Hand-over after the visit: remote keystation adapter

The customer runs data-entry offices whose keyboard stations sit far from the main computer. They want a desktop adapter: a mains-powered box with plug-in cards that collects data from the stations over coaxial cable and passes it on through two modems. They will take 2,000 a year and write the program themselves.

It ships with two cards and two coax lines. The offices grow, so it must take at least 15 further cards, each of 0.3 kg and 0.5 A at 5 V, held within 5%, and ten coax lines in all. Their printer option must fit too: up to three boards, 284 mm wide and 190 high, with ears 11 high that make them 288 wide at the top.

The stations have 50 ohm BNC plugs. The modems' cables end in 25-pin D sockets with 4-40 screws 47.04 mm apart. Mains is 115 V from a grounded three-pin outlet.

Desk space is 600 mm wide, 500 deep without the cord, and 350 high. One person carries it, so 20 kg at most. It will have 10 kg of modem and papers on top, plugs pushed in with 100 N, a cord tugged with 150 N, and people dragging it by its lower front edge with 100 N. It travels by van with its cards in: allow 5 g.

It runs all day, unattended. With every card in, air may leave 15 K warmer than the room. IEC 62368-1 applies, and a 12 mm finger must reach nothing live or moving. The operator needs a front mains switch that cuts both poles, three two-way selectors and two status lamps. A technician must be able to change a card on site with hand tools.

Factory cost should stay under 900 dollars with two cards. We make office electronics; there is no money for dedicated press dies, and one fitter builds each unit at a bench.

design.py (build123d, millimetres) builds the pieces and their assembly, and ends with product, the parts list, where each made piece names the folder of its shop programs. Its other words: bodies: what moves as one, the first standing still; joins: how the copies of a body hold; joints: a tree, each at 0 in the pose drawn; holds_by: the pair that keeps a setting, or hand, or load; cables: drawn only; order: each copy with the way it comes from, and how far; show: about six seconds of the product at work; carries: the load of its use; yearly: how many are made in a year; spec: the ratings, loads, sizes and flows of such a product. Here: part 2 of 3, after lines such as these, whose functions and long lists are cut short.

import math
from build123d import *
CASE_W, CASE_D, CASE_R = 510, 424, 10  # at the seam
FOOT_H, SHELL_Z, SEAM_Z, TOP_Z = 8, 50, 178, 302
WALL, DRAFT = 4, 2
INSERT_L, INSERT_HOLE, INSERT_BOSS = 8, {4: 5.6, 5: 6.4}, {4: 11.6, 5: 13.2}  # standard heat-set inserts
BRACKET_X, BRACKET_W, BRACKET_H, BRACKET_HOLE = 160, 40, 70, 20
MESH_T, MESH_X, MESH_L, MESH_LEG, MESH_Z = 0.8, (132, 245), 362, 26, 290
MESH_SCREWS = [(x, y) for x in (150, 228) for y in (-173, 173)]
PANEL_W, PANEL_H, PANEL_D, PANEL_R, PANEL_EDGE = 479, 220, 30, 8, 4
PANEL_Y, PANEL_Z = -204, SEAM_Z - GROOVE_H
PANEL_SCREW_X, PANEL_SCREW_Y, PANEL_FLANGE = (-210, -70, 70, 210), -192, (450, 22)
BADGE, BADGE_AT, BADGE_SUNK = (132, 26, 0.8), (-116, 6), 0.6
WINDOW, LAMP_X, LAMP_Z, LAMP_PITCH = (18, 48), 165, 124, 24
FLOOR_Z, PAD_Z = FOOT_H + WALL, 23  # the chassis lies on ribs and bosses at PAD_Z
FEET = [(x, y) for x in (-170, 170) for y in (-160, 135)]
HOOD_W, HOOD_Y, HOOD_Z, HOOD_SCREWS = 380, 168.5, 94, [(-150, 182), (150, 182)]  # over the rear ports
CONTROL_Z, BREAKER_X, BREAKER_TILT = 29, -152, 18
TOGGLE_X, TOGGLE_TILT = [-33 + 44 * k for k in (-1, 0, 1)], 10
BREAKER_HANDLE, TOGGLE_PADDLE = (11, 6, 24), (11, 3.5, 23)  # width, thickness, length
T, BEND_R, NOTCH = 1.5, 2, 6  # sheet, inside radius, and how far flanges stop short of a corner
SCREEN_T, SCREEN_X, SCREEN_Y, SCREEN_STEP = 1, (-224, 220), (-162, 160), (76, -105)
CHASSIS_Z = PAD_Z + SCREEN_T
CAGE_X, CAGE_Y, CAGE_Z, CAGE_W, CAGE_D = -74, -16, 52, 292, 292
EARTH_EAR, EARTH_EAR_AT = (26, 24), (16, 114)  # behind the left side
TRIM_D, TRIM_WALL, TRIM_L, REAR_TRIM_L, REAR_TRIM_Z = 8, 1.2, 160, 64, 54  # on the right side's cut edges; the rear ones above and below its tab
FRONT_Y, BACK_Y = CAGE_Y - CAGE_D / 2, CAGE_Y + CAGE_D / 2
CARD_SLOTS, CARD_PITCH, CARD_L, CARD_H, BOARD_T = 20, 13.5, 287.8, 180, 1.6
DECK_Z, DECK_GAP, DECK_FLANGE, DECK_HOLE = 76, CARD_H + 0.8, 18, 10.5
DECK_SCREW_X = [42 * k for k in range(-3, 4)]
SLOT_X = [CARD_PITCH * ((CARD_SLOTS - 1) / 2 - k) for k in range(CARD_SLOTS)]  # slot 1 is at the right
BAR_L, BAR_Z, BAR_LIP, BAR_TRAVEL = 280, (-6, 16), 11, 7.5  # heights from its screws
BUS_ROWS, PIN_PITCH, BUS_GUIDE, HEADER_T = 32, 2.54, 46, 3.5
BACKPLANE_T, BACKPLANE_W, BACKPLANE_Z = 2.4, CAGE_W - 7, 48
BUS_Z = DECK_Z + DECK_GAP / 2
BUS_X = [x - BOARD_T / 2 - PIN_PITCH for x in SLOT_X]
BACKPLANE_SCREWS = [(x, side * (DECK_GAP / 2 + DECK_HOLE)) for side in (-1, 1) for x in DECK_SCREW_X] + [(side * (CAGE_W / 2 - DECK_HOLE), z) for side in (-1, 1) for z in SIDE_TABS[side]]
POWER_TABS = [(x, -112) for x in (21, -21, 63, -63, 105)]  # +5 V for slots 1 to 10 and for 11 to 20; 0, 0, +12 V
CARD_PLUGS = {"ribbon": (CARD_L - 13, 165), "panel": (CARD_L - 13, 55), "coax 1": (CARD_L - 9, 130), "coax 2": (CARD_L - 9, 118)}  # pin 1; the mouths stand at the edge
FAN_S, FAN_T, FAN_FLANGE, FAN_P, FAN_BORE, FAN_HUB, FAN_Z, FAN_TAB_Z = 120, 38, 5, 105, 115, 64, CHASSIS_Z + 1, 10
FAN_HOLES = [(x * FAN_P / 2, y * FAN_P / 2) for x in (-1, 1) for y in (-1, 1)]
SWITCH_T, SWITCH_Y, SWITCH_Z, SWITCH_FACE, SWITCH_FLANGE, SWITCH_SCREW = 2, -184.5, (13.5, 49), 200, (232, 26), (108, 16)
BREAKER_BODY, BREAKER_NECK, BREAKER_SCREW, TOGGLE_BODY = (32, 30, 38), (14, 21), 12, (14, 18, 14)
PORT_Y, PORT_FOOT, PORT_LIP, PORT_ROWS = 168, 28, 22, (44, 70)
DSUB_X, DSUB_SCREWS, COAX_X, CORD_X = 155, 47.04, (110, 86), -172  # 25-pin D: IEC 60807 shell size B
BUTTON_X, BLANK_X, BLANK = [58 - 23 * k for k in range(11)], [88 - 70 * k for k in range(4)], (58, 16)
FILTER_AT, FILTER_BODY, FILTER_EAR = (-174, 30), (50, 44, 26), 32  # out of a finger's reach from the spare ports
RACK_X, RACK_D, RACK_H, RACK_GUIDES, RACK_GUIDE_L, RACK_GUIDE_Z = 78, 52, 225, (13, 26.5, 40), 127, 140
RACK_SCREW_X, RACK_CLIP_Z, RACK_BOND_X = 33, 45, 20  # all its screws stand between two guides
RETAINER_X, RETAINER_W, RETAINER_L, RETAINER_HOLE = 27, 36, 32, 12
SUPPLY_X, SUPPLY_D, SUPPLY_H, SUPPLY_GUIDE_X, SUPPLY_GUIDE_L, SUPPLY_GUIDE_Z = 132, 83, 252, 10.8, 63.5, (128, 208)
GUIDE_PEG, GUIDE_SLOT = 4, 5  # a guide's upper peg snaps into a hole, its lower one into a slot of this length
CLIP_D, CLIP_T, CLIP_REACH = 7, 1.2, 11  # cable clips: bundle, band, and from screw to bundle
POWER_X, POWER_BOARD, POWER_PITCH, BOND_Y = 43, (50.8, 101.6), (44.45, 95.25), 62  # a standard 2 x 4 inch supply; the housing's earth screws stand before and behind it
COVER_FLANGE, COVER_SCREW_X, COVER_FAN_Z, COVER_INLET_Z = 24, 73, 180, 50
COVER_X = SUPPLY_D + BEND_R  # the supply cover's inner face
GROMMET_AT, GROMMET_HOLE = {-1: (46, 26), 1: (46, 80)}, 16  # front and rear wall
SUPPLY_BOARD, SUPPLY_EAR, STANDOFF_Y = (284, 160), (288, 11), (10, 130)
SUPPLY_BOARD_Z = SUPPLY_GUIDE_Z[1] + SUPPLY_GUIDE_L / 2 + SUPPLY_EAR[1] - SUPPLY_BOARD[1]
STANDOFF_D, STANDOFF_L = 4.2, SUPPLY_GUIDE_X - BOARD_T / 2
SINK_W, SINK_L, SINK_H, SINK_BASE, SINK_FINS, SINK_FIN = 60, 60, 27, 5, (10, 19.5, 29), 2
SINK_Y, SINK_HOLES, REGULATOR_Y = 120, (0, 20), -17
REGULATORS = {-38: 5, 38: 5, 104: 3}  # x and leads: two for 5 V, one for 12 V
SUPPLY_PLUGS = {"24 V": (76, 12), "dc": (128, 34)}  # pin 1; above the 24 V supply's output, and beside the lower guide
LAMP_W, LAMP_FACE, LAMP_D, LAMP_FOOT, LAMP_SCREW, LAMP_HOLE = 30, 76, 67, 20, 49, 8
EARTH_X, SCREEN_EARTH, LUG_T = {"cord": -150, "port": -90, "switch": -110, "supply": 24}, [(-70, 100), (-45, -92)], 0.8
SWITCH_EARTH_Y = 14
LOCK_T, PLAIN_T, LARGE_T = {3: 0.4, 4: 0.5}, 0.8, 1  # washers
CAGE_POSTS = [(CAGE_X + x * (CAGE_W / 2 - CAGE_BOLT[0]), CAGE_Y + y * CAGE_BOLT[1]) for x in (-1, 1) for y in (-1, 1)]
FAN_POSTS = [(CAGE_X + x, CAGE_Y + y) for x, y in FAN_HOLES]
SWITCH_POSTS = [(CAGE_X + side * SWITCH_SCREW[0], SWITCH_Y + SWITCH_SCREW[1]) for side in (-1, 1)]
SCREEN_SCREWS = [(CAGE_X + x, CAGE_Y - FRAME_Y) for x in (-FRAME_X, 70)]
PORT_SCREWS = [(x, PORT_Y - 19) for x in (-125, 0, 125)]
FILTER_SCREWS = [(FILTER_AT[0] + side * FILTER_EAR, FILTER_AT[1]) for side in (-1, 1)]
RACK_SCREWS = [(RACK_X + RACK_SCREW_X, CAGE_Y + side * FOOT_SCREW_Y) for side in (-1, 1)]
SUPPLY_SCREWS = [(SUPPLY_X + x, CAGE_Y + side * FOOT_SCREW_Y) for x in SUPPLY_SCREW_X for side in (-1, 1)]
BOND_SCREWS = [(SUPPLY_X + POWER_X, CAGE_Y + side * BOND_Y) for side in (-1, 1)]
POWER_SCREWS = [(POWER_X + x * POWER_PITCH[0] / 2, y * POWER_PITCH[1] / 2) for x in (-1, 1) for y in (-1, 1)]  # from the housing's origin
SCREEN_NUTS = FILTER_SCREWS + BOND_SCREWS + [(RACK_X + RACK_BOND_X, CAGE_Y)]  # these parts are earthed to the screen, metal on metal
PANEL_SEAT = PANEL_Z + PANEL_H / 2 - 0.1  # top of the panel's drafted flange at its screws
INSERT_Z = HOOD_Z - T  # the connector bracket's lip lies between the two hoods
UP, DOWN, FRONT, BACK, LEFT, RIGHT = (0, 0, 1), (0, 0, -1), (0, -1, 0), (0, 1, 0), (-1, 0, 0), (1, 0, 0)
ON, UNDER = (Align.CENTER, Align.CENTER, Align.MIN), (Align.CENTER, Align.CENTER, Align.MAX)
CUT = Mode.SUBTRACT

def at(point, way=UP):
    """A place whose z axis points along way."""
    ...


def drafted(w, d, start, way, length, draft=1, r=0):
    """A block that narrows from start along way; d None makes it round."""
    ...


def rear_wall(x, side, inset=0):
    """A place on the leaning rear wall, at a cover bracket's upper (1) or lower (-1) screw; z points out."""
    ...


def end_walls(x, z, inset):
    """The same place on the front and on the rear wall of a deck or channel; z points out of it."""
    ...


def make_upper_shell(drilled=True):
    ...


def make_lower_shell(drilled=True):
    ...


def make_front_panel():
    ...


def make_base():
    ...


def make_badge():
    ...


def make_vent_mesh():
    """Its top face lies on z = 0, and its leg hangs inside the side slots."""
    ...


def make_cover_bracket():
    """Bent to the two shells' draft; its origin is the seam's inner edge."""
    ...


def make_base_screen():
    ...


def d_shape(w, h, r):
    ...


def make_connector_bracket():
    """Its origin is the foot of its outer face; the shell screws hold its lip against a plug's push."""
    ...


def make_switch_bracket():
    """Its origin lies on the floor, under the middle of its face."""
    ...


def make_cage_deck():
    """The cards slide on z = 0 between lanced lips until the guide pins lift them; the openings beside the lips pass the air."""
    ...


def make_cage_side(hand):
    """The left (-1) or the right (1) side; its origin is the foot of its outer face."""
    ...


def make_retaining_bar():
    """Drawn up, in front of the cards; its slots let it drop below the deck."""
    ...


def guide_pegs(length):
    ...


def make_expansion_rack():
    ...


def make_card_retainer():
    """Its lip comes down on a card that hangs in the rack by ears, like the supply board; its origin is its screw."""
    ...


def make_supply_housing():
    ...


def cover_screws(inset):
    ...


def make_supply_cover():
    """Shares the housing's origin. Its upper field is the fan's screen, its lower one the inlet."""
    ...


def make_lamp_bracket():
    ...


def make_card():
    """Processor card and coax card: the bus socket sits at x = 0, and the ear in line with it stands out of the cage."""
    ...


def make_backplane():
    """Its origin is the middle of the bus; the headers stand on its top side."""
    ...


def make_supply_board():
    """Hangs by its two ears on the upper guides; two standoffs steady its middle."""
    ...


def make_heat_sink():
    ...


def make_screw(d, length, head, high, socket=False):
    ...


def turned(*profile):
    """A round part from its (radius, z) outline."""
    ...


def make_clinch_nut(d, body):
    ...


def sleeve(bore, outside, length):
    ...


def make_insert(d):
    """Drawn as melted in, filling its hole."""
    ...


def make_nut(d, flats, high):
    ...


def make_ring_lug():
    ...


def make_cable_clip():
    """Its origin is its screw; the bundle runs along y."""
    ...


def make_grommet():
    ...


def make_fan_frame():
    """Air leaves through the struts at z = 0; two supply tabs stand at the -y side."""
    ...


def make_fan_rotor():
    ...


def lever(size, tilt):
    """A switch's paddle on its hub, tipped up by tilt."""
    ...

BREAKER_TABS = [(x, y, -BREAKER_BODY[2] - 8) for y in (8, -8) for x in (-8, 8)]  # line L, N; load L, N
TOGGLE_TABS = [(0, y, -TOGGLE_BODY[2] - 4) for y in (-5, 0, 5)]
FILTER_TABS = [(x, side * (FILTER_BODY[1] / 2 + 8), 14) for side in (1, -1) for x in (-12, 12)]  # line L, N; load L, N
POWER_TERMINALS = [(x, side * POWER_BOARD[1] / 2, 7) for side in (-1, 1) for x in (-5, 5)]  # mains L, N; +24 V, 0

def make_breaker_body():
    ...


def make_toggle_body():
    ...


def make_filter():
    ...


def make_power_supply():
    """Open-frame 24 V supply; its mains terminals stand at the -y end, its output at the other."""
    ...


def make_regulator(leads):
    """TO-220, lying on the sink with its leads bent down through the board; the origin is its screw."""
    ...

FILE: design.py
def make_bus_header():
    with BuildPart() as header:
        Box(2 * PIN_PITCH, 2 * BUS_GUIDE + 8, HEADER_T, align=ON)
        with GridLocations(PIN_PITCH, PIN_PITCH, 2, BUS_ROWS):
            Box(0.64, 0.64, HEADER_T + 6, align=ON)
        with GridLocations(0, 2 * BUS_GUIDE, 1, 2):
            add(turned((0, 0), (1.25, 0), (1.25, HEADER_T + 6.5), (0.3, HEADER_T + 8.5), (0, HEADER_T + 8.5)))  # guide pins
    return header.part


def make_bus_socket():
    with BuildPart() as socket:
        Box(2 * PIN_PITCH, 2 * BUS_GUIDE + 8, 8.5, align=ON)
        with GridLocations(PIN_PITCH, PIN_PITCH, 2, BUS_ROWS):
            Box(0.64, 0.64, 7, align=ON, mode=CUT)
        with GridLocations(0, 2 * BUS_GUIDE, 1, 2):
            Cylinder(1.3, 8.5, align=ON, mode=CUT)
    return socket.part


def make_card_guide(length):
    r = GUIDE_PEG / 2
    with BuildPart() as guide:
        Box(7, length, 5, align=ON)
        with Locations((0, 0, 2)):
            Box(2, length, 3, align=ON, mode=CUT)
        with Locations([(0, y) for y in guide_pegs(length)]):
            add(turned((0, 0), (r, 0), (r, -T), (r + 0.35, -T), (r - 0.5, -T - 2), (0, -T - 2)))
    return guide.part


def make_dsub():
    """25-pin D port; the flange's face lies on z = 0."""
    with BuildPart() as port:
        Box(53, 12.5, 4, align=UNDER)
        Box(40, 10, 12, align=UNDER)
        extrude(d_shape(40.4, 9.2, 2.4), 6)
        with Locations((0, 0, 0.5)):
            add(extrude(d_shape(39.4, 8.4, 2), 6, mode=Mode.PRIVATE), mode=CUT)
            for y, count in ((1.42, 13), (-1.42, 12)):
                with Locations((0, y)), GridLocations(2.77, 0, count, 1):
                    Cylinder(0.5, 5, align=ON)
        with GridLocations(DSUB_SCREWS, 0, 2, 1):
            Cylinder(1.42, 4, align=UNDER, mode=CUT)
    return port.part


def make_jack_screw():
    with BuildPart() as screw:
        add(make_nut(2.84, 4.75, 4.8))
        Cylinder(1.5, 0.8, align=ON)
        Cylinder(1.42, 6.9, align=UNDER)
    return screw.part


def make_coax_jack():
    with BuildPart() as jack:
        add(turned((0, -13), (0.8, -13), (0.8, -9), (4.75, -9), (4.75, 0), (6.4, 0), (6.4, 2), (4.8, 2), (4.8, 14), (4.15, 14), (4.15, 6), (2.4, 6), (2.4, 12), (0, 12)))
        with Locations((0, 5.4, 0), (0, -5.4, 0)):
            Box(10, 2, 9, align=UNDER, mode=CUT)
        with Locations((0, 0, 10)):
            Cylinder(1, 11.2, rotation=(0, 90, 0))  # bayonet pins
    return jack.part


def make_blanking_plug():
    w, h = BLANK[0] - 0.2, BLANK[1] / 2 - 0.1
    with BuildPart() as plug:
        Box(BLANK[0] + 8, BLANK[1] + 3, 1.5, align=ON)
        with BuildSketch(Plane.YZ):
            Polygon((h - 1.2, 0), (h - 1.2, -7), (h - 0.4, -7), (h + 0.5, -T), (h, -T), (h, 0), align=None)
            mirror(about=Plane.YZ)
        extrude(amount=w / 2, both=True)
    return plug.part


def make_cord_bushing():
    with BuildPart() as bushing:
        add(turned((3.9, -10.8), (6.1, -10.8), (7.5, -T), (6.9, -T), (6.9, 0), (3.9, 0)))
        Box(20, 12.4, 30, mode=Mode.INTERSECT)
        add(turned((3.9, 0), (8.5, 0), (8.5, 6.4), (7.7, 7.2), (3.9, 7.2)))
    return bushing.part


def make_mains_plug():
    """NEMA 5-15P: the blades point to -z."""
    with BuildPart() as plug:
        add(drafted(26, 27, (0, 0, 0), UP, 30, 10, 8))
        Cylinder(5.5, 46, align=ON)
        with Locations((-6.35, 5.2), (6.35, 5.2)):
            Box(1.52, 6.35, 17.5, align=UNDER)
        with Locations((0, -6.7)):
            Cylinder(2.38, 20.6, align=UNDER)
    return plug.part


def make_led():
    with BuildPart() as led:
        Cylinder(2.5, 8.6, align=ON)
        fillet(led.edges().group_by(Axis.Z)[-1], 2.45)
        Cylinder(2.9, 1, align=ON)
        with GridLocations(PIN_PITCH, 0, 2, 1):
            Box(0.5, 0.5, 4, align=UNDER)
    return led.part


def make_edge_trim(length):
    """Its origin lies on the sheet's edge; it is open toward +y."""
    with BuildPart() as trim:
        with Locations((0, TRIM_D / 2 - TRIM_WALL)):
            Box(T + 2 * TRIM_WALL, TRIM_D, length)
        with Locations((0, TRIM_D / 2)):
            Box(T, TRIM_D, length, mode=CUT)
    return trim.part


# ---------------------------------------------------------------- where things stand
CAGE = Pos(CAGE_X, CAGE_Y)
SIDES = {hand: CAGE * Pos(hand * CAGE_W / 2, 0, CAGE_Z) for hand in (-1, 1)}
FRONT_EDGE, REAR_EDGE = (Pos(CAGE_X + (CAGE_W - T) / 2, y, BUS_Z) * Rot(0, 0, turn) for y, turn in ((FRONT_Y, 0), (BACK_Y, 180)))  # of the right side
BACKPLANE = at((CAGE_X, BACK_Y + BACKPLANE_T, BUS_Z), FRONT)
CARDS = [Plane((CAGE_X + x + BOARD_T / 2, BACK_Y - HEADER_T, BUS_Z - CARD_H / 2), x_dir=FRONT, z_dir=LEFT).location for x in SLOT_X[:2]]  # coax, processor
RACK, SUPPLY = Pos(RACK_X, CAGE_Y, CHASSIS_Z), Pos(SUPPLY_X, CAGE_Y, CHASSIS_Z)
SUPPLY_PCB = SUPPLY * at((STANDOFF_L, 0, SUPPLY_BOARD_Z), RIGHT)
SINKS = [SUPPLY_PCB * Pos(x, SINK_Y, BOARD_T) for x in REGULATORS]
FANS = [at((CAGE_X, CAGE_Y, FAN_Z + FAN_T), DOWN) * Rot(0, 0, 180), SUPPLY * at((COVER_X, 0, COVER_FAN_Z), LEFT) * Rot(0, 0, 180)]
BREAKER = at((BREAKER_X, SWITCH_Y + SWITCH_T, CONTROL_Z), FRONT)
TOGGLES = [at((x, SWITCH_Y + SWITCH_T, CONTROL_Z), FRONT) for x in TOGGLE_X]
FILTER, POWER = Pos(*FILTER_AT, CHASSIS_Z), SUPPLY * Pos(POWER_X, 0, STANDOFF_L)
LAMPS = [at((LAMP_X, FRONT_Y - LAMP_D, LAMP_Z + side * LAMP_PITCH / 2), FRONT) for side in (1, -1)]
DSUBS = [at((DSUB_X, PORT_Y - T, z), BACK) * Rot(0, 0, 180) for z in PORT_ROWS]
JACKS = [at((x, PORT_Y, PORT_ROWS[1]), BACK) for x in COAX_X]
PLUG = at((CORD_X + 20, 400, 13.5), FRONT)
PANEL = at((0, PANEL_Y, PANEL_Z), FRONT)

MESHES = [Rot(0, 0, turn) * Pos(0, 0, MESH_Z) for turn in (0, 180)]

STUDS = [(Pos(EARTH_X["cord"], PORT_SCREWS[0][1], CHASSIS_Z + T) * Rot(0, 0, 180), T),  # where each lug lies, and the sheet under it
         (Pos(EARTH_X["port"], PORT_SCREWS[0][1], CHASSIS_Z + T), T),
         *[(Pos(x, y, CHASSIS_Z) * Rot(0, 0, -90), SCREEN_T) for x, y in SCREEN_EARTH],
         (SIDES[-1] * at((T, CAGE_D / 2 + EARTH_EAR_AT[0], EARTH_EAR_AT[1]), RIGHT) * Rot(0, 0, -90), T),
         (Pos(EARTH_X["switch"], SWITCH_Y + SWITCH_EARTH_Y, SWITCH_Z[1]), SWITCH_T),
         (SUPPLY * end_walls(EARTH_X["supply"], GROMMET_AT[-1][1], 0)[0] * Rot(0, 0, 180), T)]
FAN_SEATS = [Pos(x, y, FAN_Z + FAN_T + LOCK_T[4]) for x, y in FAN_POSTS]
LUGS = [place for place, _ in STUDS] + [FAN_SEATS[1] * Rot(0, 0, 90)]
CLIPS = [*[Pos(x, y, CHASSIS_Z) * Rot(0, 0, turn) for (x, y), turn in zip(SCREEN_SCREWS, (180, 90))],
         *[RACK * place * Rot(0, 0, 90) for place in end_walls(RACK_SCREW_X, RACK_CLIP_Z, 0)]]
RETAINER = RACK * end_walls(RACK_SCREW_X, RACK_H - RETAINER_HOLE, 0)[0]
SHELL_SEATS = [Pos(x, y, HOOD_Z + WALL) for x, y in HOOD_SCREWS]
PANEL_SEATS = [at((x, PANEL_SCREW_Y, PANEL_SEAT - WALL + 0.2), DOWN) for x in PANEL_SCREW_X]
CAGE_SEATS = [at((x, y, CAGE_Z - WALL), DOWN) for x, y in CAGE_POSTS]
BAR_SEATS = [at((CAGE_X + x, FRONT_Y - T, DECK_Z - DECK_HOLE), FRONT) for x in DECK_SCREW_X[::3]]
REGULATOR_SEATS = [place * Pos(0, REGULATOR_Y, SINK_BASE + 1.3) for place in SINKS]
COVER_SEATS = [SUPPLY * place for place in cover_screws(-T)]
FILTER_SEATS, RACK_BOND = [Pos(x, y, CHASSIS_Z + T) for x, y in FILTER_SCREWS], RACK * Pos(RACK_BOND_X, 0, T)
BOND_SEATS = [Pos(x, y, CHASSIS_Z + T) for x, y in BOND_SCREWS]
POWER_SEATS = [SUPPLY * Pos(x, y, STANDOFF_L + BOARD_T) for x, y in POWER_SCREWS]
LAMP_SEATS = [at((LAMP_X, FRONT_Y - T, LAMP_Z + z), FRONT) for z in (-LAMP_SCREW, LAMP_SCREW)]
FLIP = Rot(180, 0, 0)

if __name__ == "__main__":
    m3x6, m4x8, m4x10, m4x45 = make_screw(3, 6, 5.6, 2.4), *(make_screw(4, length, 8, 3.1) for length in (8, 10, 45))
    m5x10, m5x12, socket_screw = make_screw(5, 10, 9.5, 3.7), make_screw(5, 12, 9.5, 3.7), make_screw(5, 10, 8.5, 5, True)
    tapping, mesh_screw = make_screw(4.2, 13, 8, 3.5), make_screw(3.5, 9.5, 6.6, 2.9)
    clinch4, clinch5, nut4 = make_clinch_nut(4, 7.9), make_clinch_nut(5, 8.7), make_nut(4, 7, 3.2)
    foot, stud = turned((0, -8), (8.4, -8), (10, 0), (0, 0)), turned((0, 0), (2, 0), (2, 12), (0, 12))
    button = turned((0, 1.5), (0, 0), (3.9, 0), (3.9, -9), (4.5, -9), (5.3, -T), (4.95, -T), (4.95, 0), (6.5, 0), (6.5, 1.2))
    led_clip = turned((2.55, -3), (2.95, -3), (2.95, -4), (2.55, -4), (2.95, -5.5), (3.7, -5.5),  # a groove takes the LED's flange
                      (4.4, -T), (4, -T), (4, 0), (4.6, 0), (4.2, 1.2), (2.55, 1.2))
    deck, mesh, cover_bracket, sink, rear_trim = make_cage_deck(), make_vent_mesh(), make_cover_bracket(), make_heat_sink(), make_edge_trim(REAR_TRIM_L)
    frame, rotor, toggle, paddle, lug, led = make_fan_frame(), make_fan_rotor(), make_toggle_body(), lever(TOGGLE_PADDLE, TOGGLE_TILT), make_ring_lug(), make_led()
    header, socket, dsub, jack_screw, jack, blank = make_bus_header(), make_bus_socket(), make_dsub(), make_jack_screw(), make_coax_jack(), make_blanking_plug()
    rack_guide, supply_guide, jack_nut = make_card_guide(RACK_GUIDE_L), make_card_guide(SUPPLY_GUIDE_L), make_nut(9.5, 12.7, 2.4)
    insert4, insert5, spacer, clip, grommet = make_insert(4), make_insert(5), sleeve(4.3, 8, FAN_T - 2 * FAN_FLANGE), make_cable_clip(), make_grommet()
    lock3, lock4, plain4, large4, large5 = sleeve(3.2, 6, LOCK_T[3]), sleeve(4.3, 8, LOCK_T[4]), sleeve(4.3, 9, PLAIN_T), sleeve(4.3, 12, LARGE_T), sleeve(5.3, 15, LARGE_T)
    on_lock3, on_lock4, on_large, on_clip = (Pos(0, 0, z) for z in (LOCK_T[3], LOCK_T[4], LARGE_T, 2 * CLIP_T + PLAIN_T))
    assembly = Compound(children=[
        Location() * make_base(),  # Base-1
        Location() * make_lower_shell(),  # Lower shell-1
        Location() * make_upper_shell(),  # Upper shell-1
        PANEL * make_front_panel(),  # Front panel-1
        PANEL * Pos(*BADGE_AT, PANEL_D - BADGE_SUNK) * make_badge(),  # Badge-1
        *[Pos(x, y, FOOT_H) * foot for x, y in FEET],  # Foot
        *[Pos(x, y, INSERT_Z) * insert5 for x, y in HOOD_SCREWS],  # Base insert
        *[place * large5 for place in SHELL_SEATS],  # Shell washer
        *[place * on_large * m5x12 for place in SHELL_SEATS],  # Shell screw
        *[at((x, PANEL_SCREW_Y, PANEL_SEAT), DOWN) * insert4 for x in PANEL_SCREW_X],  # Panel insert
        *[place * large4 for place in PANEL_SEATS],  # Panel washer
        *[place * on_large * m4x10 for place in PANEL_SEATS],  # Panel screw
        *[place * mesh for place in MESHES],  # Vent mesh
        *[place * at((x, y, -MESH_T), DOWN) * mesh_screw for place in MESHES for x, y in MESH_SCREWS],  # Mesh screw
        *[Pos(x, CASE_D / 2 - WALL, SEAM_Z) * cover_bracket for x in (-BRACKET_X, BRACKET_X)],  # Cover bracket
        *[rear_wall(x, side, WALL + T) * FLIP * clinch5 for x in (-BRACKET_X, BRACKET_X) for side in (-1, 1)],  # Bracket nut
        *[rear_wall(x, side) * large5 for side in (1, -1) for x in (-BRACKET_X, BRACKET_X)],  # Bracket washer
        *[rear_wall(x, 1) * on_large * m5x10 for x in (-BRACKET_X, BRACKET_X)],  # Bracket screw
        *[rear_wall(x, -1) * on_large * socket_screw for x in (-BRACKET_X, BRACKET_X)],  # Cover screw
        Pos(CAGE_X, SWITCH_Y) * make_switch_bracket(),  # Switch bracket-1
        *[Pos(x, y, SWITCH_Z[1]) * tapping for x, y in SWITCH_POSTS],  # Switch bracket screw
        BREAKER * make_breaker_body(),  # Breaker-1
        BREAKER * lever(BREAKER_HANDLE, -BREAKER_TILT),  # Breaker handle-1
        *[BREAKER * Pos(x, 0, SWITCH_T) * m3x6 for x in (-BREAKER_SCREW, BREAKER_SCREW)],  # Breaker screw
        *[place * toggle for place in TOGGLES],  # Toggle switch
        *[place * paddle for place in TOGGLES],  # Toggle paddle
        Pos(0, 0, PAD_Z) * make_base_screen(),  # Base screen-1
        *[at((x, y, PAD_Z), DOWN) * clinch4 for x, y in SCREEN_NUTS],  # Screen nut
        *[place * clip for place in CLIPS],  # Cable clip
        *[place * Pos(0, 0, 2 * CLIP_T) * plain4 for place in CLIPS],  # Clip washer
        *[place * on_clip * tapping for place in CLIPS[:2]],  # Screen screw
        *[place * on_clip * m4x8 for place in CLIPS[2:]],  # Clip screw
        Pos(0, PORT_Y, CHASSIS_Z) * make_connector_bracket(),  # Connector bracket-1
        *[Pos(x, y, CHASSIS_Z + T) * tapping for x, y in PORT_SCREWS],  # Connector bracket screw
        *[place * dsub for place in DSUBS],  # Modem port
        *[place * Pos(side * DSUB_SCREWS / 2, 0, T) * jack_screw for place in DSUBS for side in (-1, 1)],  # Jack screw
        *[place * jack for place in JACKS],  # Coax jack
        *[place * Pos(0, 0, -T) * FLIP * jack_nut for place in JACKS],  # Coax nut
        *[at((x, PORT_Y, PORT_ROWS[1]), BACK) * button for x in BUTTON_X],  # Button plug
        *[at((x, PORT_Y, PORT_ROWS[0]), BACK) * blank for x in BLANK_X],  # Blanking plug
        at((CORD_X, PORT_Y, PORT_ROWS[0]), BACK) * make_cord_bushing(),  # Cord bushing-1
        PLUG * make_mains_plug(),  # Mains plug-1
        *[place * Pos(0, 0, -t) * stud for place, t in STUDS],  # Earth stud
        *[place * lug for place in LUGS],  # Earth lug
        *[place * Pos(0, 0, LUG_T) * lock4 for place, _ in STUDS],  # Earth washer
        *[place * Pos(0, 0, LUG_T) * on_lock4 * nut4 for place, _ in STUDS],  # Earth nut
        FILTER * make_filter(),  # Mains filter-1
        *[place * lock4 for place in FILTER_SEATS],  # Filter washer
        *[place * on_lock4 * m4x8 for place in FILTER_SEATS],  # Filter screw
        *[place * frame for place in FANS],  # Fan
        *[place * rotor for place in FANS],  # Fan rotor
        *[place * Pos(x, y, FAN_FLANGE) * spacer for place in FANS for x, y in FAN_HOLES],  # Spacer sleeve
        *[Pos(x, y, FAN_Z) * insert4 for x, y in FAN_POSTS],  # Fan insert
        *[Pos(x, y, FAN_Z + FAN_T) * lock4 for x, y in FAN_POSTS],  # Fan washer
        *[FANS[1] * Pos(x, y, FAN_T) * lock4 for x, y in FAN_HOLES],  # Fan washer
        *[place * Pos(0, 0, lugs * LUG_T) * m4x45 for place, lugs in zip(FAN_SEATS, (0, 1, 0, 0))],  # Base fan screw
        *[FANS[1] * at((x, y, -T), DOWN) * m4x45 for x, y in FAN_HOLES],  # Supply fan screw
        *[FANS[1] * Pos(x, y, FAN_T) * on_lock4 * nut4 for x, y in FAN_HOLES],  # Supply fan nut
        SIDES[-1] * make_cage_side(-1),  # Cage side-1
        SIDES[1] * make_cage_side(1),  # Right cage side-1
        CAGE * Pos(0, 0, DECK_Z) * deck,  # Cage deck-1
        CAGE * Pos(0, 0, DECK_Z + DECK_GAP) * Rot(0, 180, 0) * deck,  # Cage deck-2
        *[place * large5 for place in CAGE_SEATS],  # Cage washer
        *[place * on_large * m5x10 for place in CAGE_SEATS],  # Cage screw
        FRONT_EDGE * make_edge_trim(TRIM_L),  # Edge trim-1
        *[REAR_EDGE * Pos(0, 0, z) * rear_trim for z in (-REAR_TRIM_Z, REAR_TRIM_Z)],  # Rear edge trim
        BACKPLANE * make_backplane(),  # Backplane-1
        *[BACKPLANE * Pos(x, 0, BACKPLANE_T) * header for x in BUS_X],  # Bus header
        *[BACKPLANE * Pos(x, y) * FLIP * m3x6 for x, y in BACKPLANE_SCREWS],  # Backplane screw
        CARDS[0] * make_card(),  # Coax card-1
        CARDS[1] * make_card(),  # Processor card-1
        *[BACKPLANE * Pos(x, 0, BACKPLANE_T + HEADER_T) * socket for x in BUS_X[:2]],  # Bus socket
        Pos(CAGE_X, FRONT_Y, DECK_Z - DECK_HOLE) * make_retaining_bar(),  # Retaining bar-1
        *[place * lock3 for place in BAR_SEATS],  # Bar washer
        *[place * on_lock3 * m3x6 for place in BAR_SEATS],  # Bar screw
        RACK * make_expansion_rack(),  # Expansion rack-1
        *[RACK * place * FLIP * rack_guide for x in RACK_GUIDES for place in end_walls(x, RACK_GUIDE_Z, T)],  # Rack guide
        *[place * Pos(0, 0, -T) * FLIP * clinch4 for place in (RETAINER, *CLIPS[2:])],  # Rack nut
        Pos(RETAINER.position) * make_card_retainer(),  # Card retainer-1
        RETAINER * Pos(0, 0, T) * lock4,  # Retainer washer-1
        RETAINER * Pos(0, 0, T) * on_lock4 * m4x8,  # Retainer screw-1
        *[Pos(x, y, CHASSIS_Z + T) * tapping for x, y in RACK_SCREWS],  # Rack screw
        RACK_BOND * lock4,  # Rack earth washer-1
        RACK_BOND * on_lock4 * m4x8,  # Rack earth screw-1
        SUPPLY * make_supply_housing(),  # Supply housing-1
        *[SUPPLY * place * FLIP * supply_guide for z in SUPPLY_GUIDE_Z for place in end_walls(SUPPLY_GUIDE_X, z, T)],  # Supply guide
        *[SUPPLY * place * FLIP * clinch4 for place in cover_screws(T)],  # Housing nut
        *[at((LAMP_X, FRONT_Y + T, LAMP_Z + z), BACK) * clinch4 for z in (-LAMP_SCREW, LAMP_SCREW)],  # Housing nut
        *[SUPPLY * end_walls(*GROMMET_AT[side], 0)[side > 0] * grommet for side in (-1, 1)],  # Grommet
        *[Pos(x, y, CHASSIS_Z + T) * tapping for x, y in SUPPLY_SCREWS],  # Housing screw
        *[place * lock4 for place in BOND_SEATS],  # Housing earth washer
        *[place * on_lock4 * m4x8 for place in BOND_SEATS],  # Housing earth screw
        POWER * make_power_supply(),  # Power supply-1
        *[place * lock3 for place in POWER_SEATS],  # Power supply washer
        *[place * on_lock3 * m3x6 for place in POWER_SEATS],  # Power supply screw
        SUPPLY_PCB * make_supply_board(),  # Supply board-1
        *[SUPPLY_PCB * Pos(0, y, -STANDOFF_L) * sleeve(3, STANDOFF_D, STANDOFF_L) for y in STANDOFF_Y],  # Standoff
        *[SUPPLY * Pos(x, y, 0) * sleeve(3, STANDOFF_D, STANDOFF_L) for x, y in POWER_SCREWS],  # Standoff
        *[SUPPLY_PCB * Pos(0, y, BOARD_T) * m3x6 for y in STANDOFF_Y],  # Supply board screw
        *[place * sink for place in SINKS],  # Heat sink
        *[place * at((0, y, -BOARD_T), DOWN) * m3x6 for place in SINKS for y in SINK_HOLES],  # Sink screw
        *[place * Pos(0, REGULATOR_Y, SINK_BASE) * make_regulator(5) for place in SINKS[:2]],  # Regulator 5 V
        SINKS[2] * Pos(0, REGULATOR_Y, SINK_BASE) * make_regulator(3),  # Regulator 12 V-1
        *[place * lock3 for place in REGULATOR_SEATS],  # Regulator washer
        *[place * on_lock3 * m3x6 for place in REGULATOR_SEATS],  # Regulator screw
        SUPPLY * make_supply_cover(),  # Supply cover-1
        *[place * lock4 for place in COVER_SEATS],  # Supply cover washer

        *[place * on_lock4 * m4x8 for place in COVER_SEATS],  # Supply cover screw
        Pos(LAMP_X, FRONT_Y, LAMP_Z) * make_lamp_bracket(),  # Lamp bracket-1
        *[place * lock4 for place in LAMP_SEATS],  # Lamp bracket washer
        *[place * on_lock4 * m4x8 for place in LAMP_SEATS],  # Lamp bracket screw
        *[place * led_clip for place in LAMPS],  # LED clip

        *[place * Pos(0, 0, -4) * led for place in LAMPS],  # LED
    ])


def made(material, finish, *names):
    return {name: {"folder": name.lower().replace(" ", "_"), "material": material, "finish": finish} for name in names}


def bought(what, *names, **more):
    return {name: {"bought": what, **more} for name in names}


def copies(name, last, first=1):
    return [f"{name}-{k}" for k in range(first, last + 1)]


def put(way, *names, travel=30):
    return {"put": list(names), "from": way, "travel": travel}


def group(name, first, *steps):
    return {"group": name, "steps": [{"put": [first]}, *steps]}


def thread(male, d, pitch, z0, z1, x=0):
    return {"male": male, "d": d, "pitch": pitch, "from": [x, 0, z0], "to": [x, 0, z1]}


def earth(k, way):
    """The steps that fasten one lug of the earth harness, once the part with its stud is in the base."""
    return [put(way, f"{name}-{k}", travel=14) for name in ("Earth lug", "Earth washer", "Earth nut")]


def screwed(way, name, last, first=1, travel=30):
    """The steps that fit a row of washers and their screws."""
    return [put(way, *copies(f"{name} {part}", last, first), travel=travel) for part in ("washer", "screw")]


def clipped(way, screw, k):
    """The steps that fit one cable clip."""
    return [put(way, name) for name in (f"Cable clip-{k}", f"Clip washer-{k}", screw)]


def spot(place, *point):
    return (place * Pos(*point)).position


def wire(d, colour, *points):
    """A lead through the points; at each it heads midway between its way in and its way out."""
    p = [Vector(point) for point in points]
    ways = [(p[min(k + 1, len(p) - 1)] - q).normalized() + (q - p[k - 1]).normalized() if 0 < k < len(p) - 1 else p[1] - q if k == 0 else q - p[k - 1] for k, q in enumerate(p)]
    return {"d": d, "finish": f"{colour} plastic", "through": [["case", list(q), list(way.normalized())] for q, way in zip(p, ways)]}


# Wiring
# The cord is 1.8 m long, each half of the ribbon is flat, and the leads end in insulated receptacles, keyed plugs and, at the 24 V supply, ferrules
EARTH = dict(zip(("cord", "port", "screen", "screen front", "cage", "switch", "supply", "fan"), (spot(place, 17, 0, 2.2) for place in LUGS)))  # 0.75 mm2, two to a lug at most
CORD_IN, CORD_END = Vector(CORD_X, PORT_Y, PORT_ROWS[0]), Vector(CORD_X, FILTER_AT[1] + 54, PORT_ROWS[0])  # the sheath stays on past the spare ports
INLET, OUTLET = [spot(SUPPLY, x, side * CAGE_D / 2, z) for side, (x, z) in GROMMET_AT.items()]
GAP_X, LOOM_Y = (CAGE_X + CAGE_W / 2 + TRIM_WALL + RACK_X) / 2, FRONT_Y - 11  # signal leads run in front of the cage, and between its edge trims and the rack
FAN_SLACK = [(-90, 42), (-130, 40), (-146, 70), (-124, 104), (-50, 114)]  # a loop below the supply fan lets it be plugged in with the cover held over the housing


def lead(d, colour, start, way_out, via, end, way_in):
    """A lead that leaves and meets its terminals straight."""
    return wire(d, colour, start, Vector(start) + Vector(way_out) * 7, *via, Vector(end) + Vector(way_in) * 7, end)


def in_clip(k, way, across, up=0):
    """Three points that take a lead straight through a cable clip."""
    return [spot(CLIPS[k], across - CLIP_REACH, 0, CLIP_T + CLIP_D / 2 + up) + Vector(way) * along for along in (-12, 0, 12)]


def card_pin(card, plug, row=0, column=0):
    x, y = CARD_PLUGS[plug]
    return spot(card, x + column * PIN_PITCH, y + row * PIN_PITCH, BOARD_T)


def to_rear(d, colour, start, end):
    """A lead from a card's front round the cage to a rear port."""
    z = start.Z
    return wire(d, colour, start, start + (-4, -6, 0), (start.X, LOOM_Y, z), (GAP_X - 4, LOOM_Y, z), (GAP_X, FRONT_Y, z), (GAP_X, FRONT_Y + 20, z),
                (GAP_X, BACK_Y - 20, z), (GAP_X, BACK_Y + 2, z), (GAP_X + 3, BACK_Y + 11, z - 8), (end.X, BACK_Y + 12, end.Z + 14), end + (0, -7, 0), end)


cables = [
    wire(7.8, "black", spot(PLUG, 0, 0, 46), spot(PLUG, 0, 0, 66), (CORD_X + 12, 295, 4.5), (CORD_X + 4, 262, 6), CORD_IN + (0, 33, 0), CORD_IN + (0, 8, 0), CORD_IN + (0, -12, 0), CORD_END),
    lead(2.2, "green", CORD_END, (-0.5, -0.5, -0.7), [(-183, 92, 31), (-182, 136, 29)], EARTH["cord"], LEFT),
    # the cage, switch bracket, supply and fan each end a branch, so that taking one out leaves the others earthed
    lead(2.2, "green", EARTH["port"], RIGHT, [(-58, 136, 31), (-56, 80, 30)], EARTH["screen"], FRONT),
    lead(2.2, "green", EARTH["port"], RIGHT, [(-64, 144, 40), (-100, 144, 56), (-196, 145, 66), (-216, 146, 110)], EARTH["cage"], DOWN),
    lead(2.2, "green", EARTH["screen"], FRONT, [(-100, 72, 44)], EARTH["fan"], BACK),
    lead(2.2, "green", EARTH["screen front"], FRONT, [(-58, -134, 46), (-74, -156, 50.5)], EARTH["switch"], RIGHT),
    lead(2.2, "green", EARTH["screen front"], FRONT, [*in_clip(1, RIGHT, 0, 1.4), (24, -130, 37), (52, -162, 40), (84, -168, 52), *in_clip(2, RIGHT, 0, 1.4)], EARTH["supply"], LEFT),
]
for k, colour in enumerate(("black", "white")):  # live and neutral: cord, filter, breaker, then 24 V supply and fans
    side, load = 2 * k - 1, spot(BREAKER, *BREAKER_TABS[2 + k])
    primary = spot(POWER, *POWER_TERMINALS[k])
    fan_tabs = [spot(fan, 4 * side, -FAN_S / 2 - 7, FAN_TAB_Z) for fan in FANS]
    cables += [
        lead(2.2, colour, CORD_END, FRONT, [], spot(FILTER, *FILTER_TABS[k]), BACK),
        lead(2.2, colour, spot(FILTER, *FILTER_TABS[2 + k]), FRONT, [(-172 + 2 * side, -40, 33), *in_clip(0, FRONT, 1.2 * side, -0.6)], spot(BREAKER, *BREAKER_TABS[k]), BACK),
        lead(1.8, colour, load, BACK, [(-120, -112 - 2 * side, 40)], fan_tabs[0], FRONT),
        lead(2.2, colour, load, BACK, [(-120, -120 - 2 * side, 30), *in_clip(1, RIGHT, 1.2 * side, -0.6), (24, -130, 33 + 1.2 * side), (52, -162, 36 + 1.2 * side),
                                       (84, -166, 48 + 1.2 * side), *in_clip(2, RIGHT, 1.2 * side, -0.6), (160, -169, 59 + 1.2 * side),
                                       INLET + (2 * side, -10, 0), INLET + (2 * side, 10, 0)], primary, (0, -0.7, 0.7)),  # from above, over the fan's leads
        lead(1.8, colour, primary, FRONT, [(209 + 2 * side, y, z) for y, z in FAN_SLACK], fan_tabs[1], DOWN),
        lead(2.2, ("yellow", "blue")[k], spot(POWER, *POWER_TERMINALS[2 + k]), BACK, [(162 + 2 * side, 60 + 5 * k, 84)],
             spot(SUPPLY_PCB, SUPPLY_PLUGS["24 V"][0] + 2 * PIN_PITCH * k, SUPPLY_PLUGS["24 V"][1], BOARD_T), RIGHT),
    ]
    for n, lamp in enumerate(LAMPS):
        start, end = card_pin(CARDS[1], "panel", -n, k), spot(lamp, side * PIN_PITCH / 2, 0, -8)
        cables.append(lead(1.2, ("red", "black")[k], start, (-0.5, -1, 0), [(50, LOOM_Y, start.Z + side), (130, -196, end.Z + side)], end, BACK))
    for n, toggle in enumerate(TOGGLES):
        start = card_pin(CARDS[1], "panel", -2 - n, k)
        cables.append(lead(1.2, ("blue", "black")[k], start, (-0.5, -1, 0), [(46, LOOM_Y - 4, 110), (48 + 1.3 * n, LOOM_Y - 4 + side, 56), (46 + 1.3 * n, -164, 30), (30, -150, 26 + side)],
                           spot(toggle, *TOGGLE_TABS[k]), BACK))
    cables += [to_rear(4, "grey", card_pin(CARDS[1], "ribbon", -10 * k), spot(DSUBS[1 - k], 0, 0, -12)),
               to_rear(2.8, "black", card_pin(CARDS[0], f"coax {k + 1}"), spot(JACKS[k], 0, 0, -13))]
for k, (colour, tab) in enumerate(zip(("red", "red", "black", "black", "orange"), POWER_TABS)):  # supply board to backplane, 1.5 mm2
    start, end, shift = spot(SUPPLY_PCB, SUPPLY_PLUGS["dc"][0], SUPPLY_PLUGS["dc"][1] - 2 * PIN_PITCH * k, BOARD_T), spot(BACKPLANE, *tab, 0), 2.2 * (k - 2)
    turn = 2 * math.pi * k / len(POWER_TABS)
    cables.append(lead(2.4, colour, start, RIGHT, [OUTLET + (0, -10, shift), OUTLET + (0, 8, shift), OUTLET + (-24, 10, shift - 10),
                                                   *in_clip(3, LEFT, 2.1 * math.cos(turn), 2.1 * math.sin(turn)), (70, BACK_Y + 12, 76 + shift), end + (16, 12, 8)], end, BACK))

FAN = "mains axial fan 120 x 120 x 38, 115 V 12 W, 2350 rpm, 127 m3/h (75 CFM), impedance protected"
CIRCUIT_BREAKER = "magnetic circuit breaker switch, 2-pole, 3 A 250 V, delayed, paddle handle"
TOGGLE = "snap-in paddle toggle switch, SPDT on-on, 0.4 A 20 V"
NYLON, SPRUNG = {"material": "PA6", "finish": "black plastic"}, {"material": "spring steel", "finish": "zinc steel"}
REAR = {side: rear_wall(0, side).z_axis.direction for side in (-1, 1)}  # square to each shell's rear wall
product = {
    "name": "Remote keystation adapter",
    "yearly": 2000,
    "pieces": {
        **made("PC-ABS V0", "#e9e6dc plastic", "Base", "Lower shell", "Upper shell", "Front panel"),
        **made("steel DC01", "zinc steel", "Cover bracket", "Switch bracket", "Base screen", "Connector bracket", "Retaining bar", "Card retainer", "Lamp bracket", "Supply housing"),
        **made("aluminium 5052-H32", "aluminium", "Badge", "Vent mesh", "Cage side", "Right cage side", "Cage deck", "Expansion rack", "Supply cover"),
        **made("aluminium 6063-T6", "black anodised aluminium", "Heat sink"),
        **made("FR4", "green", "Backplane", "Processor card", "Coax card", "Supply board"),
        **bought("ISO7045 M3x6", "Breaker screw", "Backplane screw", "Bar screw", "Sink screw", "Regulator screw", "Supply board screw", "Power supply screw"),
        **bought("ISO7045 M4x8", "Retainer screw", "Clip screw", "Supply cover screw", "Lamp bracket screw", "Filter screw", "Housing earth screw", "Rack earth screw"),
        **bought("ISO7045 M4x10", "Panel screw"),
        **bought("ISO7045 M4x45", "Base fan screw", "Supply fan screw"),
        **bought("ISO7045 M5x10", "Bracket screw", "Cage screw"),
        **bought("ISO7045 M5x12", "Shell screw"),
        **bought("ISO4762 M5x10", "Cover screw"),
        **bought("TAPPING 4.2x13", "Switch bracket screw", "Screen screw", "Connector bracket screw", "Rack screw", "Housing screw"),
        **bought("TAPPING 3.5x9.5", "Mesh screw"),
        **bought("ISO4032 M4", "Earth nut", "Supply fan nut"),
        **bought("CLINCH M4", "Rack nut", "Housing nut", "Screen nut"),
        **bought("CLINCH M5", "Bracket nut"),
        **bought("STANDOFF M3x10", "Standoff"),
        **bought("knurled heat-set insert M4 x 8, for a 5.6 hole", "Panel insert", "Fan insert", material="brass", finish="brass", threads=[thread(False, 4, 0.7, 0, -INSERT_L)]),
        **bought("knurled heat-set insert M5 x 8, for a 6.4 hole", "Base insert", material="brass", finish="brass", threads=[thread(False, 5, 0.8, 0, -INSERT_L)]),
        **bought("STUD M4x12", "Earth stud"),
        **bought("FOOT 20x8", "Foot"),
        **bought("LED 5", "LED", finish="green"),
        **bought("snap-in holder for a 5 mm LED, 8 mm hole", "LED clip", **NYLON),
        **bought(FAN, "Fan", material="die-cast aluminium", finish="black paint", grams=340),
        **bought(FAN, "Fan rotor", material="steel hub with pa6 blades", finish="dark grey plastic", grams=210),
        **bought(CIRCUIT_BREAKER, "Breaker", material="bakelite", finish="black plastic", grams=60, threads=[thread(False, 3, 0.5, 0, -7, x) for x in (-BREAKER_SCREW, BREAKER_SCREW)]),
        **bought(CIRCUIT_BREAKER, "Breaker handle", material="PA6", finish="light grey plastic"),
        **bought(TOGGLE, "Toggle switch", **NYLON),
        **bought(TOGGLE, "Toggle paddle", material="PA6", finish="light grey plastic"),
        **bought("mains filter 5 A 250 V with 1 uF X capacitor and 330 k bleeder", "Mains filter", material="steel", finish="tin", grams=120),  # capacitor and bleeder hang on its leads
        **bought("open-frame switch-mode supply 2 x 4 inch, 115 V to 24 V 5 A, 120 W, screw terminals, to IEC 62368-1, 400 g at most", "Power supply", material="FR4", finish="green", grams=400),
        **bought("NEMA mains plug 5-15P on cord SJT 18/3, 10 A", "Mains plug", material="PVC", finish="black plastic", grams=27),
        **bought("nylon cord bushing for a 14 x 12.6 hole in 1.5 sheet, cord 7.8", "Cord bushing", **NYLON),
        **bought("crimp ring terminal M4, 0.5-1.5 mm2", "Earth lug", material="copper", finish="tin"),
        **bought("toothed lock washer DIN 6797 M3", "Bar washer", "Regulator washer", "Power supply washer", **SPRUNG),
        **bought("toothed lock washer DIN 6797 M4", "Earth washer", "Fan washer", "Retainer washer", "Supply cover washer", "Lamp bracket washer",
                 "Filter washer", "Housing earth washer", "Rack earth washer", **SPRUNG),
        **bought("ISO7089 M4", "Clip washer"),
        **bought("large or penny washer ISO7093 M4, 12 x 1, zinc steel", "Panel washer", material="mild steel", finish="zinc steel"),
        **bought("large or penny washer ISO7093 M5, 15 x 1, zinc steel", "Shell washer", "Bracket washer", "Cage washer", material="mild steel", finish="zinc steel"),
        **bought("nylon loop clamp for a 7 mm bundle, M4 screw", "Cable clip", **NYLON),
        **bought("round spacer sleeve 8 x 4.3 x 28", "Spacer sleeve", material="aluminium", finish="aluminium"),
        **bought("D-sub 25-pin connector for ribbon cable, threaded 4-40", "Modem port", material="steel", finish="nickel", grams=14, threads=[thread(False, 2.84, 0.635, 0, -4, side * DSUB_SCREWS / 2) for side in (-1, 1)]),
        **bought("female jack screw 4-40", "Jack screw", material="steel", finish="nickel", threads=[thread(True, 2.84, 0.635, 0, -6.9)]),
        **bought("BNC bulkhead jack 50 ohm", "Coax jack", material="brass", finish="nickel", threads=[thread(True, 9.5, 0.794, 0, -9)]),
        **bought("panel nut 3/8-32", "Coax nut", material="brass", finish="nickel", threads=[thread(False, 9.5, 0.794, 0, 2.4)]),
        **bought("hole plug 10 mm, flat head 13, panel 0.8 to 3.2", "Button plug", **NYLON),
        **bought("snap-in blanking plug for a 50-pin cut-out", "Blanking plug", **NYLON),
        **bought("rubber grommet for a 16 mm hole, 16 x 12, 1.5 mm panel", "Grommet", material="rubber", finish="black rubber", flexible=True),
        **bought("rubber edge trim, U-section for 1.5 mm sheet", "Edge trim", "Rear edge trim", material="rubber", finish="black rubber"),
        **bought("snap-in card guide 127 mm", "Rack guide", material="PA6", finish="white plastic"),
        **bought("snap-in card guide 63.5 mm", "Supply guide", material="PA6", finish="white plastic"),
        **bought("backplane pin header 2 x 32, pitch 2.54, with two guide pins", "Bus header", material="PBT-GF30", finish="black plastic", grams=8),
        **bought("right-angle board socket 2 x 32, pitch 2.54", "Bus socket", material="PBT-GF30", finish="black plastic", grams=10),
        **bought("step-down regulator XL4016, TO-220, 8 A, set to 5 V", "Regulator 5 V", material="copper", finish="black plastic", grams=2),
        **bought("linear regulator 7812, TO-220, 12 V 1 A", "Regulator 12 V", material="copper", finish="black plastic", grams=2),
    },
    "bodies": {"case": ["Base-1"], "breaker handle": ["Breaker handle-1"], "base fan": ["Fan rotor-1"], "supply fan": ["Fan rotor-2"], "bar": ["Retaining bar-1"],
               **{f"paddle {k}": [f"Toggle paddle-{k}"] for k in (1, 2, 3)}},
    "joints": [
        # the breaker's latch and the toggles' over-centre springs lie inside the units
        {"name": "power", "type": "hinge", "on": "case", "moves": "breaker handle", "at": BREAKER.position, "axis": LEFT, "range": [0, 2 * BREAKER_TILT], "holds_by": ["Breaker-1", "Breaker handle-1"]},
        *[{"name": f"toggle {k}", "type": "hinge", "on": "case", "moves": f"paddle {k}", "at": place.position, "axis": RIGHT, "range": [0, 2 * TOGGLE_TILT],
           "holds_by": [f"Toggle switch-{k}", f"Toggle paddle-{k}"]} for k, place in enumerate(TOGGLES, 1)],
        {"name": "base fan", "type": "hinge", "on": "case", "moves": "base fan", "at": FANS[0].position, "axis": DOWN},
        {"name": "supply fan", "type": "hinge", "on": "case", "moves": "supply fan", "at": FANS[1].position, "axis": LEFT},
        {"name": "bar", "type": "slide", "on": "case", "moves": "bar", "at": BAR_SEATS[1].position, "axis": DOWN, "range": [0, BAR_TRAVEL],
         "holds_by": ["Bar washer-2", "Retaining bar-1"]},  # all three screws clamp it, and once it is down the cards pull out of their sockets
    ],
    "joins": [
        *[[side, deck, "weld"] for side in ("Cage side-1", "Right cage side-1") for deck in copies("Cage deck", 2)],  # spot welds through the decks' flanges
        *[[name, "Base-1", "glue"] for name in copies("Foot", 4)],
        ["Badge-1", "Front panel-1", "glue"], *[[name, "Right cage side-1", "glue"] for name in ["Edge trim-1"] + copies("Rear edge trim", 2)],
        # the knurled inserts are melted in, and clinch nuts and studs lock in the sheet that flows into their grooves
        *[[name, "Base-1", "press"] for name in copies("Base insert", 2) + copies("Fan insert", 4)],
        *[[name, "Upper shell-1", "press"] for name in copies("Panel insert", 4)],
        *[[f"Bracket nut-{k}", f"Cover bracket-{(k + 1) // 2}", "press"] for k in range(1, 5)],
        *[[name, "Base screen-1", "press"] for name in copies("Screen nut", 5)],
        *[[name, "Supply housing-1", "press"] for name in copies("Housing nut", 8) + copies("Standoff", 6)],
        *[[name, "Expansion rack-1", "press"] for name in copies("Rack nut", 3)],
        *[[stud, sheet, "press"] for stud, sheet in zip(copies("Earth stud", 7), ("Connector bracket-1", "Connector bracket-1", "Base screen-1", "Base screen-1", "Cage side-1", "Switch bracket-1", "Supply housing-1"))],
        *[[name, "Switch bracket-1", "snap"] for name in copies("Toggle switch", 3)],
        *[[name, "Connector bracket-1", "snap"] for name in copies("Button plug", 11) + copies("Blanking plug", 4) + ["Cord bushing-1"]],
        *[[name, "Expansion rack-1", "snap"] for name in copies("Rack guide", 6)],
        *[[name, "Supply housing-1", "snap"] for name in copies("Supply guide", 4) + copies("Grommet", 2)],
        *[[name, "Lamp bracket-1", "snap"] for name in copies("LED clip", 2)],
        *[[f"LED-{k}", f"LED clip-{k}", "snap"] for k in (1, 2)],
        *[[name, "Backplane-1", "solder"] for name in copies("Bus header", CARD_SLOTS)],
        ["Bus socket-1", "Coax card-1", "solder"], ["Bus socket-2", "Processor card-1", "solder"],
        *[[name, "Supply board-1", "solder"] for name in copies("Regulator 5 V", 2) + ["Regulator 12 V-1"]],
    ],
    "cables": cables,
    "order": [
        {"put": ["Base-1"]}, put(DOWN, *copies("Foot", 4)), put(UP, *copies("Base insert", 2), *copies("Fan insert", 4)),
        group("controls", "Switch bracket-1", put(DOWN, "Earth stud-6", travel=14), put(BACK, "Breaker-1", "Breaker handle-1"), put(FRONT, *copies("Breaker screw", 2)),
              *[put(FRONT, f"Toggle switch-{k}", f"Toggle paddle-{k}") for k in (1, 2, 3)]),
        {"put": ["@controls"], "path": [[0, 20, 0], [0, 0, 60]]}, put(UP, *copies("Switch bracket screw", 2)),
        group("screen", "Base screen-1", put(DOWN, *copies("Earth stud", 4, 3), *copies("Screen nut", 5))), put(UP, "@screen", travel=90),
        *clipped(UP, "Screen screw-1", 1), *clipped(UP, "Screen screw-2", 2),
        group("ports", "Connector bracket-1", put(DOWN, *copies("Earth stud", 2)), put(FRONT, *copies("Modem port", 2)), put(BACK, *copies("Jack screw", 4)),
              put(BACK, *copies("Coax jack", 2), *copies("Button plug", 11), *copies("Blanking plug", 4)), put(FRONT, *copies("Coax nut", 2))),
